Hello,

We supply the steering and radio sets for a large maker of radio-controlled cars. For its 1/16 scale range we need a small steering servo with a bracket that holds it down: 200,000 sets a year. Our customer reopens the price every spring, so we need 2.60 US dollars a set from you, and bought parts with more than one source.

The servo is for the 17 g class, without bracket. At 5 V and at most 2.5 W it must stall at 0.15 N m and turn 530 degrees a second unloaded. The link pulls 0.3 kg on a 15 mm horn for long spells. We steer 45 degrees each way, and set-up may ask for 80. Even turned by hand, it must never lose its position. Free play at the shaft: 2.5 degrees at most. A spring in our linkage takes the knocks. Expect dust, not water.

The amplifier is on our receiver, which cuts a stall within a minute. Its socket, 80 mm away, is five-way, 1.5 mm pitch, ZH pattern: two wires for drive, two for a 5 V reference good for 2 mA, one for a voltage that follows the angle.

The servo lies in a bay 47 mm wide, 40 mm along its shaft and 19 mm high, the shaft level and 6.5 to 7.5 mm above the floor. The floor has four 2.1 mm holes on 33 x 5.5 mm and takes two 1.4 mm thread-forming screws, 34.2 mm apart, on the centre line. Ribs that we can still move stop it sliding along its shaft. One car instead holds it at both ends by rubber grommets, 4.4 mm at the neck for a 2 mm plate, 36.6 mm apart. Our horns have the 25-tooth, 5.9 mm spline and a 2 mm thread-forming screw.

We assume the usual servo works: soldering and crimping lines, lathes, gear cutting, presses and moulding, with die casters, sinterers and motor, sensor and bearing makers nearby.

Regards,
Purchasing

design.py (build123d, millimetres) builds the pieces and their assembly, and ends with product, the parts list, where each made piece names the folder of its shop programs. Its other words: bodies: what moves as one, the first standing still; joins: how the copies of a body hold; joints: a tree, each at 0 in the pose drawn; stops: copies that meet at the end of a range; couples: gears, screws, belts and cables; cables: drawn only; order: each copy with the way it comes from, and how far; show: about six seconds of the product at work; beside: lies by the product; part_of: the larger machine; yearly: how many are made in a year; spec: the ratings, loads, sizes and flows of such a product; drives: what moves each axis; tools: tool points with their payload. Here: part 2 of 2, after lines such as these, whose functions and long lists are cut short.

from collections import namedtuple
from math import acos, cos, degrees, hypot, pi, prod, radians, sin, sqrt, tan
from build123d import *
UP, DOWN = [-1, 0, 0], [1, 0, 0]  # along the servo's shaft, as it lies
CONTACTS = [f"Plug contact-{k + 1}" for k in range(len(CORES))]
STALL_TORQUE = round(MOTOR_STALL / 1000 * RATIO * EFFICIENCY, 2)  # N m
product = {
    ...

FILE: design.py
    "order": [
        {"put": ["Middle case-1"]},
        {"put": ["Idler pin-1"], "from": UP, "travel": 15},
        {"group": "motor", "steps": [
            {"put": ["Motor-1", "Motor shaft-1"]},
            {"put": ["Motor pinion-1"], "from": UP, "travel": 8},
            {"put": ["Capacitor-1"], "from": DOWN, "travel": 8},
        ]},
        {"put": ["Potentiometer-1", "Potentiometer shaft-1"], "from": DOWN, "travel": 30},
        {"put": ["@motor"], "from": DOWN, "travel": 25},
        {"put": ["Bottom cover-1"], "from": DOWN, "travel": 15},  # the cores are first soldered on and laid in the notch
        {"put": ["First gear-1"], "from": UP, "travel": 15},  # from here on the servo stands on its base, and the props back what is pushed on
        {"put": ["Second gear-1"], "from": UP, "travel": 15},
        {"put": ["Third gear-1"], "from": UP, "travel": 15},
        {"put": ["Output gear-1"], "from": UP, "travel": 12},  # its flat puts the wiper at mid-track when the tab is at mid-travel
        {"group": "cover", "steps": [
            {"put": ["Gear cover-1"]},
            {"put": ["Output bush-1"], "from": DOWN, "travel": 15},
        ]},
        {"put": ["@cover"], "from": UP, "travel": 20},
        {"put": ["Case screw-1", "Case screw-2"], "from": DOWN, "travel": 25},
        {"put": ["Plug-1", *CONTACTS], "from": [0, 0, 1], "travel": 20},  # it comes crimped on the ribbon
        {"put": ["Bracket-1"], "from": [0, 0, 1], "travel": 20},
    ],
    "show": [
        {"move": {"output": 45}, "seconds": 1},
        {"move": {"output": -45}, "seconds": 1.2},
        {"move": {"output": 85}, "seconds": 1.4},
        {"move": {"output": -85}, "seconds": 1.6},
        {"move": {"output": 0}, "seconds": 1},
    ],
    "part_of": "1/16 scale radio-controlled car",
    "beside": ["Bracket-1"],
    "spec": {"grams": 17, "volts": 5, "watts": 2.5,
             "loads": [{"joint": "output", "newton_metres": STALL_TORQUE}]},
}
